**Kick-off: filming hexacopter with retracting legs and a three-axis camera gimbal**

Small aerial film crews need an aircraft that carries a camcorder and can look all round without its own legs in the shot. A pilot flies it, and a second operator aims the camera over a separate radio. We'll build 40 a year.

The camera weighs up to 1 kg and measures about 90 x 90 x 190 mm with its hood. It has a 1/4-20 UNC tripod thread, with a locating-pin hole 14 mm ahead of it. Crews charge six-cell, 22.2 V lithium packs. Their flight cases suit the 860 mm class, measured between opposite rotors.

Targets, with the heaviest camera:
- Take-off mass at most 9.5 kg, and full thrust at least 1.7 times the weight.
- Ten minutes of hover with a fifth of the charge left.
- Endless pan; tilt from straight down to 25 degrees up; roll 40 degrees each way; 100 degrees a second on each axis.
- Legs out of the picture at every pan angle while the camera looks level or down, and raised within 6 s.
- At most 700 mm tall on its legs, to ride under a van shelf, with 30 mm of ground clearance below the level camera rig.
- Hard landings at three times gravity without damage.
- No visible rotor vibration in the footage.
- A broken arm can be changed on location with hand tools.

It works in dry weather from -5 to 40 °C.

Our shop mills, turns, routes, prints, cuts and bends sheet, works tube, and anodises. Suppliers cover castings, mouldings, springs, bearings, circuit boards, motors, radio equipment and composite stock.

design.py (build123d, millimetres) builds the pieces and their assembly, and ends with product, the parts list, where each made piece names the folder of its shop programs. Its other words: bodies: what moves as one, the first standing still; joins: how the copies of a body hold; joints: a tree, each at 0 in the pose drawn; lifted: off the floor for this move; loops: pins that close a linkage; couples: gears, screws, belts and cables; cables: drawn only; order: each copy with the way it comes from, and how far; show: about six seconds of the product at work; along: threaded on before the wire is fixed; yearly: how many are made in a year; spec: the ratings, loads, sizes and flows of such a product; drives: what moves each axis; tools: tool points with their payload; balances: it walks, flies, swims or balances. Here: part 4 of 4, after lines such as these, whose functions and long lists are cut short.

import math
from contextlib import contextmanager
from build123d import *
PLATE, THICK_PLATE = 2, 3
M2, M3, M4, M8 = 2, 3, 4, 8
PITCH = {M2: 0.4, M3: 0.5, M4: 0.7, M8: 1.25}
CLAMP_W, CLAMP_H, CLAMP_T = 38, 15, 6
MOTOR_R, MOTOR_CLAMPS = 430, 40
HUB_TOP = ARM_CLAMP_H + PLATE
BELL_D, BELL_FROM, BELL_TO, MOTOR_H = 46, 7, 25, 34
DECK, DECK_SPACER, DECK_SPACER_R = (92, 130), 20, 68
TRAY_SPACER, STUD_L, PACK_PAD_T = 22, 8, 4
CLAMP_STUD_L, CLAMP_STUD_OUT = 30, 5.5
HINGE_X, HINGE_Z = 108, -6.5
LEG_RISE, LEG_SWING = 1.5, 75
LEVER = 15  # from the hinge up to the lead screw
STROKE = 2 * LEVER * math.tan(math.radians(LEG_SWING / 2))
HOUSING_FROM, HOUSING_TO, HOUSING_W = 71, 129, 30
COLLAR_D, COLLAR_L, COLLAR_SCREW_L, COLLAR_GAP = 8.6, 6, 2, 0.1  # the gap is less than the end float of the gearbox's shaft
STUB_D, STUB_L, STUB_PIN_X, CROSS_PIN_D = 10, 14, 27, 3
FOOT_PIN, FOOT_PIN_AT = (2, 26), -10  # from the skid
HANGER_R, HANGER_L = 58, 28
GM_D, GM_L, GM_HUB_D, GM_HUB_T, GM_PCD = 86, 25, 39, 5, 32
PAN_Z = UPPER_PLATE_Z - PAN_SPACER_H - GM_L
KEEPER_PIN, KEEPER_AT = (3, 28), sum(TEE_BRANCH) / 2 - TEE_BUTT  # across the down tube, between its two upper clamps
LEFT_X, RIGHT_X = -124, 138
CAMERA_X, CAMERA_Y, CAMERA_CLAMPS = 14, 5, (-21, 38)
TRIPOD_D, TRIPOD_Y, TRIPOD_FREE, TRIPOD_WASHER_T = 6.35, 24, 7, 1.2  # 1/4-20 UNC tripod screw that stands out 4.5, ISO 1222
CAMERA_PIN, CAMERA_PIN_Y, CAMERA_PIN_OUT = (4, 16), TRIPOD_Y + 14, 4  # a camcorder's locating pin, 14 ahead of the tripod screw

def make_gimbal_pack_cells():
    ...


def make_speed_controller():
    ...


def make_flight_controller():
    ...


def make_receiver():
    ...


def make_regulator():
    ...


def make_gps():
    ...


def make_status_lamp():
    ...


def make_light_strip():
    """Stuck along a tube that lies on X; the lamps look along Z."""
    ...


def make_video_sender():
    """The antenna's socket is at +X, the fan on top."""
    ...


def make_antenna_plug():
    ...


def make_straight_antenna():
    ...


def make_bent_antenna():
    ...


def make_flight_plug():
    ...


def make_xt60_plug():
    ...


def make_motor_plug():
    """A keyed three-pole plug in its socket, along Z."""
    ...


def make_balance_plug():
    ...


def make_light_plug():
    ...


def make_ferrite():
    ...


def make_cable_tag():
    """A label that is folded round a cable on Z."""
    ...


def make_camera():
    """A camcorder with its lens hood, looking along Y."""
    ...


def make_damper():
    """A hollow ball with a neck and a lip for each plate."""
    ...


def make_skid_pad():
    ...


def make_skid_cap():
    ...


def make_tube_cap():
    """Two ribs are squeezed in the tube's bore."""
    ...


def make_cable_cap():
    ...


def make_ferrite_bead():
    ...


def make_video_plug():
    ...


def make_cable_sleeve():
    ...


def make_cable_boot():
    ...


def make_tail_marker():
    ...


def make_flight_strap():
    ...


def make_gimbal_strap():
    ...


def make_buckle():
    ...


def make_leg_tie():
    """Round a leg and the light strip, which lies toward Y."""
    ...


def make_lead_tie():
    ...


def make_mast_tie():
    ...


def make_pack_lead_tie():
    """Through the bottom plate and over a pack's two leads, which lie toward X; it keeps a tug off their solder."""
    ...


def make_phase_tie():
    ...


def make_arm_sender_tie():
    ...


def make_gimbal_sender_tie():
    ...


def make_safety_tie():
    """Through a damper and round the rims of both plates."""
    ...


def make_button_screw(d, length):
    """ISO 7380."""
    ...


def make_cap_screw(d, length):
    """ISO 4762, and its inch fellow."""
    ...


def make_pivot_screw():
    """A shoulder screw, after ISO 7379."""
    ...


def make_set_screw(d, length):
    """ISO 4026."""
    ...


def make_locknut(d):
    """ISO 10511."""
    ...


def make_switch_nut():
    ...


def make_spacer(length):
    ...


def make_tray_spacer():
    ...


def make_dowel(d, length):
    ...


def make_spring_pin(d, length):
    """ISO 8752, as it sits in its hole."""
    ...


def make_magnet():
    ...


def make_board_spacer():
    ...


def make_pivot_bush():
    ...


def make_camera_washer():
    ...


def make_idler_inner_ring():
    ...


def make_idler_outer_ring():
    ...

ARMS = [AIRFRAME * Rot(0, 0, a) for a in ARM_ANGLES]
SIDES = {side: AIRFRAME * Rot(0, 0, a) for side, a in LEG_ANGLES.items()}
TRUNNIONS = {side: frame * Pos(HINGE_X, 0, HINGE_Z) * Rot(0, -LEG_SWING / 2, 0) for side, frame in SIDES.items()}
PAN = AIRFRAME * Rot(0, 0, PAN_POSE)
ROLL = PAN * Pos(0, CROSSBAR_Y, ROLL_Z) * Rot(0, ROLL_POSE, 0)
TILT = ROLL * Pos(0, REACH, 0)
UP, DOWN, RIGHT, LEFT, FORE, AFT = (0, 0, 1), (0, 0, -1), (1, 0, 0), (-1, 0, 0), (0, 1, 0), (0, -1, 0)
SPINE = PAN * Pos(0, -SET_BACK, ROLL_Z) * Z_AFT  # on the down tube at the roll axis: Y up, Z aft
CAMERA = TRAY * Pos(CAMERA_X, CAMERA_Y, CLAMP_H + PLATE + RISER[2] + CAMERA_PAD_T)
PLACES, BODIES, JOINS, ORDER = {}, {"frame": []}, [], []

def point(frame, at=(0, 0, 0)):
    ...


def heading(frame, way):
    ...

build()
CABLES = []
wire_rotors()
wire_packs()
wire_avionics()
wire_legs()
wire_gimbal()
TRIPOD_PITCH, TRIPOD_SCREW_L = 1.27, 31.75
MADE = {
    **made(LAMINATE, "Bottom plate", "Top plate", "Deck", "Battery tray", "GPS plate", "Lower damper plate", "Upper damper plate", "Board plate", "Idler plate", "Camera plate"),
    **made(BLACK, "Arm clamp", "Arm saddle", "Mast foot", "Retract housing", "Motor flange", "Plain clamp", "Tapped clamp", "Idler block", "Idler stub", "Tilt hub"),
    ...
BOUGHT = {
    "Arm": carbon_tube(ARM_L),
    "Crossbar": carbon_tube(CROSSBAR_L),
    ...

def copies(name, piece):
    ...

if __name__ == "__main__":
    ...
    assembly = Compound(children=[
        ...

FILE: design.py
        *copies("Gimbal pack cells", make_gimbal_pack_cells()),  # Gimbal pack cells
        *copies("Flight strap", make_flight_strap()),  # Flight strap
        *copies("Gimbal strap", make_gimbal_strap()),  # Gimbal strap
        *copies("Buckle", make_buckle()),  # Buckle
        *copies("Video plug", make_video_plug()),  # Video plug
        *copies("Flight plug", make_flight_plug()),  # Flight plug
        *copies("Gimbal plug", make_xt60_plug()),  # Gimbal plug
        *copies("Controller plug", make_xt60_plug()),  # Controller plug
        *copies("Motor plug", make_motor_plug()),  # Motor plug
        *copies("Balance plug", make_balance_plug()),  # Balance plug
        *copies("Light plug", make_light_plug()),  # Light plug
        *copies("Speed controller", make_speed_controller()),  # Speed controller
        *copies("Flight controller", make_flight_controller()),  # Flight controller
        *copies("Receiver", make_receiver()),  # Receiver
        *copies("Regulator 5 V", make_regulator()),  # Regulator 5 V
        *copies("Regulator 12 V", make_regulator()),  # Regulator 12 V
        *copies("Leg driver", make_regulator()),  # Leg driver
        *copies("GPS", make_gps()),  # GPS
        *copies("Status lamp", make_status_lamp()),  # Status lamp
        *copies("Light strip", make_light_strip()),  # Light strip
        *copies("Video sender", make_video_sender()),  # Video sender
        *copies("Straight antenna", make_straight_antenna()),  # Straight antenna
        *copies("Straight antenna plug", make_antenna_plug()),  # Straight antenna plug
        *copies("Bent antenna", make_bent_antenna()),  # Bent antenna
        *copies("Bent antenna plug", make_antenna_plug()),  # Bent antenna plug
        *copies("Ferrite", make_ferrite()),  # Ferrite
        *copies("Ferrite bead", make_ferrite_bead()),  # Ferrite bead
        *copies("Cable sleeve", make_cable_sleeve()),  # Cable sleeve
        *copies("Cable boot", make_cable_boot()),  # Cable boot
        *copies("Cable tag", make_cable_tag()),  # Cable tag
        *copies("Camera", make_camera()),  # Camera
        *copies("Camera screw", make_cap_screw(TRIPOD_D, TRIPOD_SCREW_L)),  # Camera screw
        *copies("Soft damper", make_damper()),  # Soft damper
        *copies("Firm damper", make_damper()),  # Firm damper
        *copies("Skid pad", make_skid_pad()),  # Skid pad
        *copies("Skid cap", make_skid_cap()),  # Skid cap
        *copies("Tube cap", make_tube_cap()),  # Tube cap
        *copies("Cable cap", make_cable_cap()),  # Cable cap
        *copies("Tail marker", make_tail_marker()),  # Tail marker
        *copies("Leg tie", make_leg_tie()),  # Leg tie
        *copies("Lead tie", make_lead_tie()),  # Lead tie
        *copies("Mast tie", make_mast_tie()),  # Mast tie
        *copies("Phase tie", make_phase_tie()),  # Phase tie
        *copies("Pack lead tie", make_pack_lead_tie()),  # Pack lead tie
        *copies("Safety tie", make_safety_tie()),  # Safety tie
        *copies("Arm sender tie", make_arm_sender_tie()),  # Arm sender tie
        *copies("Gimbal sender tie", make_gimbal_sender_tie()),  # Gimbal sender tie
        *copies("Hanger spacer", make_spacer(HANGER_L)),  # Hanger spacer
        *copies("Deck spacer", make_spacer(DECK_SPACER)),  # Deck spacer
        *copies("Tray spacer", make_tray_spacer()),  # Tray spacer
        *copies("Tray post", make_spacer(TRAY_SPACER)),  # Tray post
        *copies("Board spacer", make_board_spacer()),  # Board spacer
        *copies("Pivot bush", make_pivot_bush()),  # Pivot bush
        *copies("Idler inner ring", make_idler_inner_ring()),  # Idler inner ring
        *copies("Idler outer ring", make_idler_outer_ring()),  # Idler outer ring
        *copies("Camera washer", make_camera_washer()),  # Camera washer
        *copies("Pivot screw", make_pivot_screw()),  # Pivot screw
        *copies("Pivot nut", make_locknut(M4)),  # Pivot nut
        *copies("Switch nut", make_switch_nut()),  # Switch nut
        *copies("Foot pin", make_spring_pin(*FOOT_PIN)),  # Foot pin
        *copies("Keeper pin", make_spring_pin(*KEEPER_PIN)),  # Keeper pin
        *copies("Camera pin", make_dowel(*CAMERA_PIN)),  # Camera pin
        *copies("Cross pin", make_dowel(CROSS_PIN_D, 16)),  # Cross pin
        *copies("Magnet", make_magnet()),  # Magnet
        *copies("Locknut", make_locknut(M3)),  # Locknut
        *copies("Set screw", make_set_screw(M3, 6)),  # Set screw
        *copies("Clamp stud", make_dowel(M3, CLAMP_STUD_L)),  # Clamp stud
        *copies("Collar screw", make_set_screw(M2, COLLAR_SCREW_L)),  # Collar screw
        *copies("Screw M2x6", make_cap_screw(M2, 6)),  # Screw M2x6
        *copies("Cap screw M3x12", make_cap_screw(M3, 12)),  # Cap screw M3x12
        *copies("Cap screw M3x25", make_cap_screw(M3, 25)),  # Cap screw M3x25
        *copies("Screw M3x6", make_button_screw(M3, 6)),  # Screw M3x6
        *copies("Screw M3x8", make_button_screw(M3, 8)),  # Screw M3x8
        *copies("Screw M3x10", make_button_screw(M3, 10)),  # Screw M3x10
        *copies("Screw M3x12", make_button_screw(M3, 12)),  # Screw M3x12
        *copies("Screw M3x14", make_button_screw(M3, 14)),  # Screw M3x14
        *copies("Screw M3x22", make_button_screw(M3, 22)),  # Screw M3x22
        *copies("Screw M3x25", make_button_screw(M3, 25)),  # Screw M3x25
        *copies("Screw M3x30", make_button_screw(M3, 30)),  # Screw M3x30
        *copies("Screw M4x8", make_button_screw(M4, 8)),  # Screw M4x8
    ])

ROTORS = [f"rotor {k + 1}" for k in range(len(ARMS))]


def flying(turns, seconds, **axes):
    move = {rotor: 360 * turns * (-1) ** k for k, rotor in enumerate(ROTORS)}
    return {"move": {**move, **{name.replace("_", " "): value for name, value in axes.items()}}, "seconds": seconds, "steady": True}


product = {
    "name": "Filming hexacopter with retracting legs and a three-axis camera gimbal",
    "yearly": 40,
    "pieces": {**MADE, **BOUGHT},
    "bodies": BODIES,
    "joins": JOINS,
    "joints": [
        *[{"name": rotor, "type": "hinge", "on": "frame", "moves": rotor, "at": point(arm, (MOTOR_R, 0, HUB_TOP + MOTOR_H / 2)), "axis": UP} for rotor, arm in zip(ROTORS, ARMS)],
        # Pan is endless with the legs raised; lowered, they leave it 20 degrees each way. The radio's gear channel, and either receiver's fail-safe, has the gimbal board
        # turn pan to the nose and keep it there by the encoder; the leg driver lowers the legs only while the home switch feels the pan link's magnet, or when the pilot's override switch tells it to lower them anyway
        {"name": "pan", "type": "hinge", "on": "frame", "moves": "pan link", "at": point(PAN, (0, 0, PAN_Z + GM_L / 2)), "axis": UP},
        {"name": "roll", "type": "hinge", "on": "pan link", "moves": "roll link", "at": point(SPINE, (0, 0, -CLAMP_H - PLATE - GM_L / 2)), "axis": heading(ROLL, FORE), "range": [-45, 45]},
        {"name": "tilt", "type": "hinge", "on": "roll link", "moves": "cradle", "at": point(TILT, (LEFT_X + CLAMP_H + PLATE + GM_L / 2, 0, 0)), "axis": heading(TILT, RIGHT), "range": [-90, 30]},
        *[joint for side, frame in SIDES.items() for joint in (
            {"name": f"{side} leg", "type": "hinge", "on": "frame", "moves": f"{side} leg", "at": point(TRUNNIONS[side]), "axis": heading(frame, FORE), "range": [0, LEG_SWING], "lifted": True},
            {"name": f"{side} retract", "type": "slide", "on": "frame", "moves": f"{side} nut", "at": point(frame, (HINGE_X - STROKE / 2, 0, HINGE_Z + LEVER)), "axis": heading(frame, RIGHT), "range": [0, STROKE], "lifted": True},
            {"name": f"{side} screw", "type": "hinge", "on": "frame", "moves": f"{side} screw", "at": point(frame, (HOUSING_FROM, 0, HINGE_Z + LEVER)), "axis": heading(frame, RIGHT)})],
    ],
    "loops": [{"type": "slot", "between": [f"{side} leg", f"{side} nut"], "at": point(frame, (HINGE_X - STROKE / 2, 0, HINGE_Z + LEVER)),
               "axis": heading(frame, FORE), "along": heading(TRUNNIONS[side], UP)} for side, frame in SIDES.items()],
    "couples": [{"follows": f"{side} screw", "drive": f"{side} retract", "ratio": -360 / PITCH[M4], "between": [f"Lead screw-{k}", f"Drive pin-{k}"]} for k, side in enumerate(SIDES, 1)],
    "drives": [
        # 400 rpm/V is 0.024 N m an ampere
        *[{"joint": rotor, "by": [f"Motor stator-{k}", f"Motor magnets-{k}"], "rated": 0.45, "peak": 0.65, "speed": 6800 * 6} for k, rotor in enumerate(ROTORS, 1)],
        # 0.75 N m an ampere: 11.1 V drives 1.1 A through the winding, and it bears 0.7 A for good
        *[{"joint": axis, "by": [f"Gimbal motor stator-{k}", f"Gimbal motor magnets-{k}"], "rated": 0.5, "peak": 0.8, "speed": 120} for k, axis in enumerate(("pan", "roll", "tilt"), 1)],
        # The gear motor turns the screw, which moves the pin; the drive is listed at the pin
        # 0.02 N m on a self-locking M4 screw of 25% efficiency pushes 45 N, on a lever of 15 mm; the leg's weight runs on the ball thrust bearing
        *[{"joint": f"{side} retract", "by": [f"Leg motor-{k}", f"Lead screw-{k}"], "rated": 45, "peak": 130, "speed": 4.7} for k, side in enumerate(SIDES, 1)],
    ],
    "tools": [{"on": "Camera riser-1", "at": point(TILT, (CAMERA_X, 0, 15)), "payload_kg": 1}],
    "balances": True,
    # 22.2 V, 2 x 5.8 Ah, 49 A in a hover and 140 A at most: two packs, XT90 plugs, 10 AWG leads, power board. It feeds
    #   six 40 A speed controllers by XT60 plugs and 14 AWG pairs, and they their motors (28 A peak) by three phase wires and a plug inside each arm; and the three regulators by JST-XH plugs.
    # 5 V, 3 A, two regulators, either of which can feed all: flight controller, by an input for each, and from its sockets receiver, GPS, status lamp, six throttle leads and the leg driver's command.
    # 12 V, 3 A, regulator: video sender under the arm and through it the pilot's camera, two light strips, and the leg driver with two gear motors, four end switches and the home switch.
    # 11.1 V, 2.2 Ah, 5 A at most: gimbal pack, XT60 plug, gimbal board with its fuse and clamp diode. Its sockets serve the pan, roll and tilt motors (1.1 A peak),
    #   the video sender, the gimbal's receiver (5 V), the sensor board and the pan encoder (3.3 V). No wire crosses the pan joint.
    #   Of the three-pole sockets the motors' are JST-PH, the receiver's is JST-XH and the encoder's JST-ZH, so that no lead fits another voltage.
    # The packs have no protection of their own. Flight controller and gimbal board each read their voltage, to land or stop the motors at 3.5 V a cell.
    # The rotors' bus has no fuse or cut-off, since either would drop the aircraft; the regulators' branches are fused on the power board.
    # There are no brakes or stop button: the radio disarms rotors and gimbal, and the plugs isolate the packs.
    "cables": CABLES,
    "order": ORDER,
    "show": [
        flying(3, 1.2, pan=60, tilt=-60),
        flying(6, 1.2, pan=180, tilt=-90, roll=25),
        flying(9, 1.2, pan=300, tilt=25, roll=-25),
        flying(12, 1, pan=360, tilt=0, roll=0),
        flying(16, 1.6, right_retract=STROKE, left_retract=STROKE),
    ],
    "spec": {
        "grams": 7500,
        "volts": 22.2,
        # Full thrust on an arm, and a landing at three times gravity on a leg and under the heaviest camera
        "loads": [{"on": "Motor plate-1", "newtons": 27, "way": UP, "at": point(ARMS[0], (MOTOR_R, 0, HUB_TOP))},
                  {"joint": "right leg", "newton_metres": 14},
                  {"on": "Camera riser-1", "newtons": 30, "way": DOWN, "at": point(CAMERA)}],
    },
}
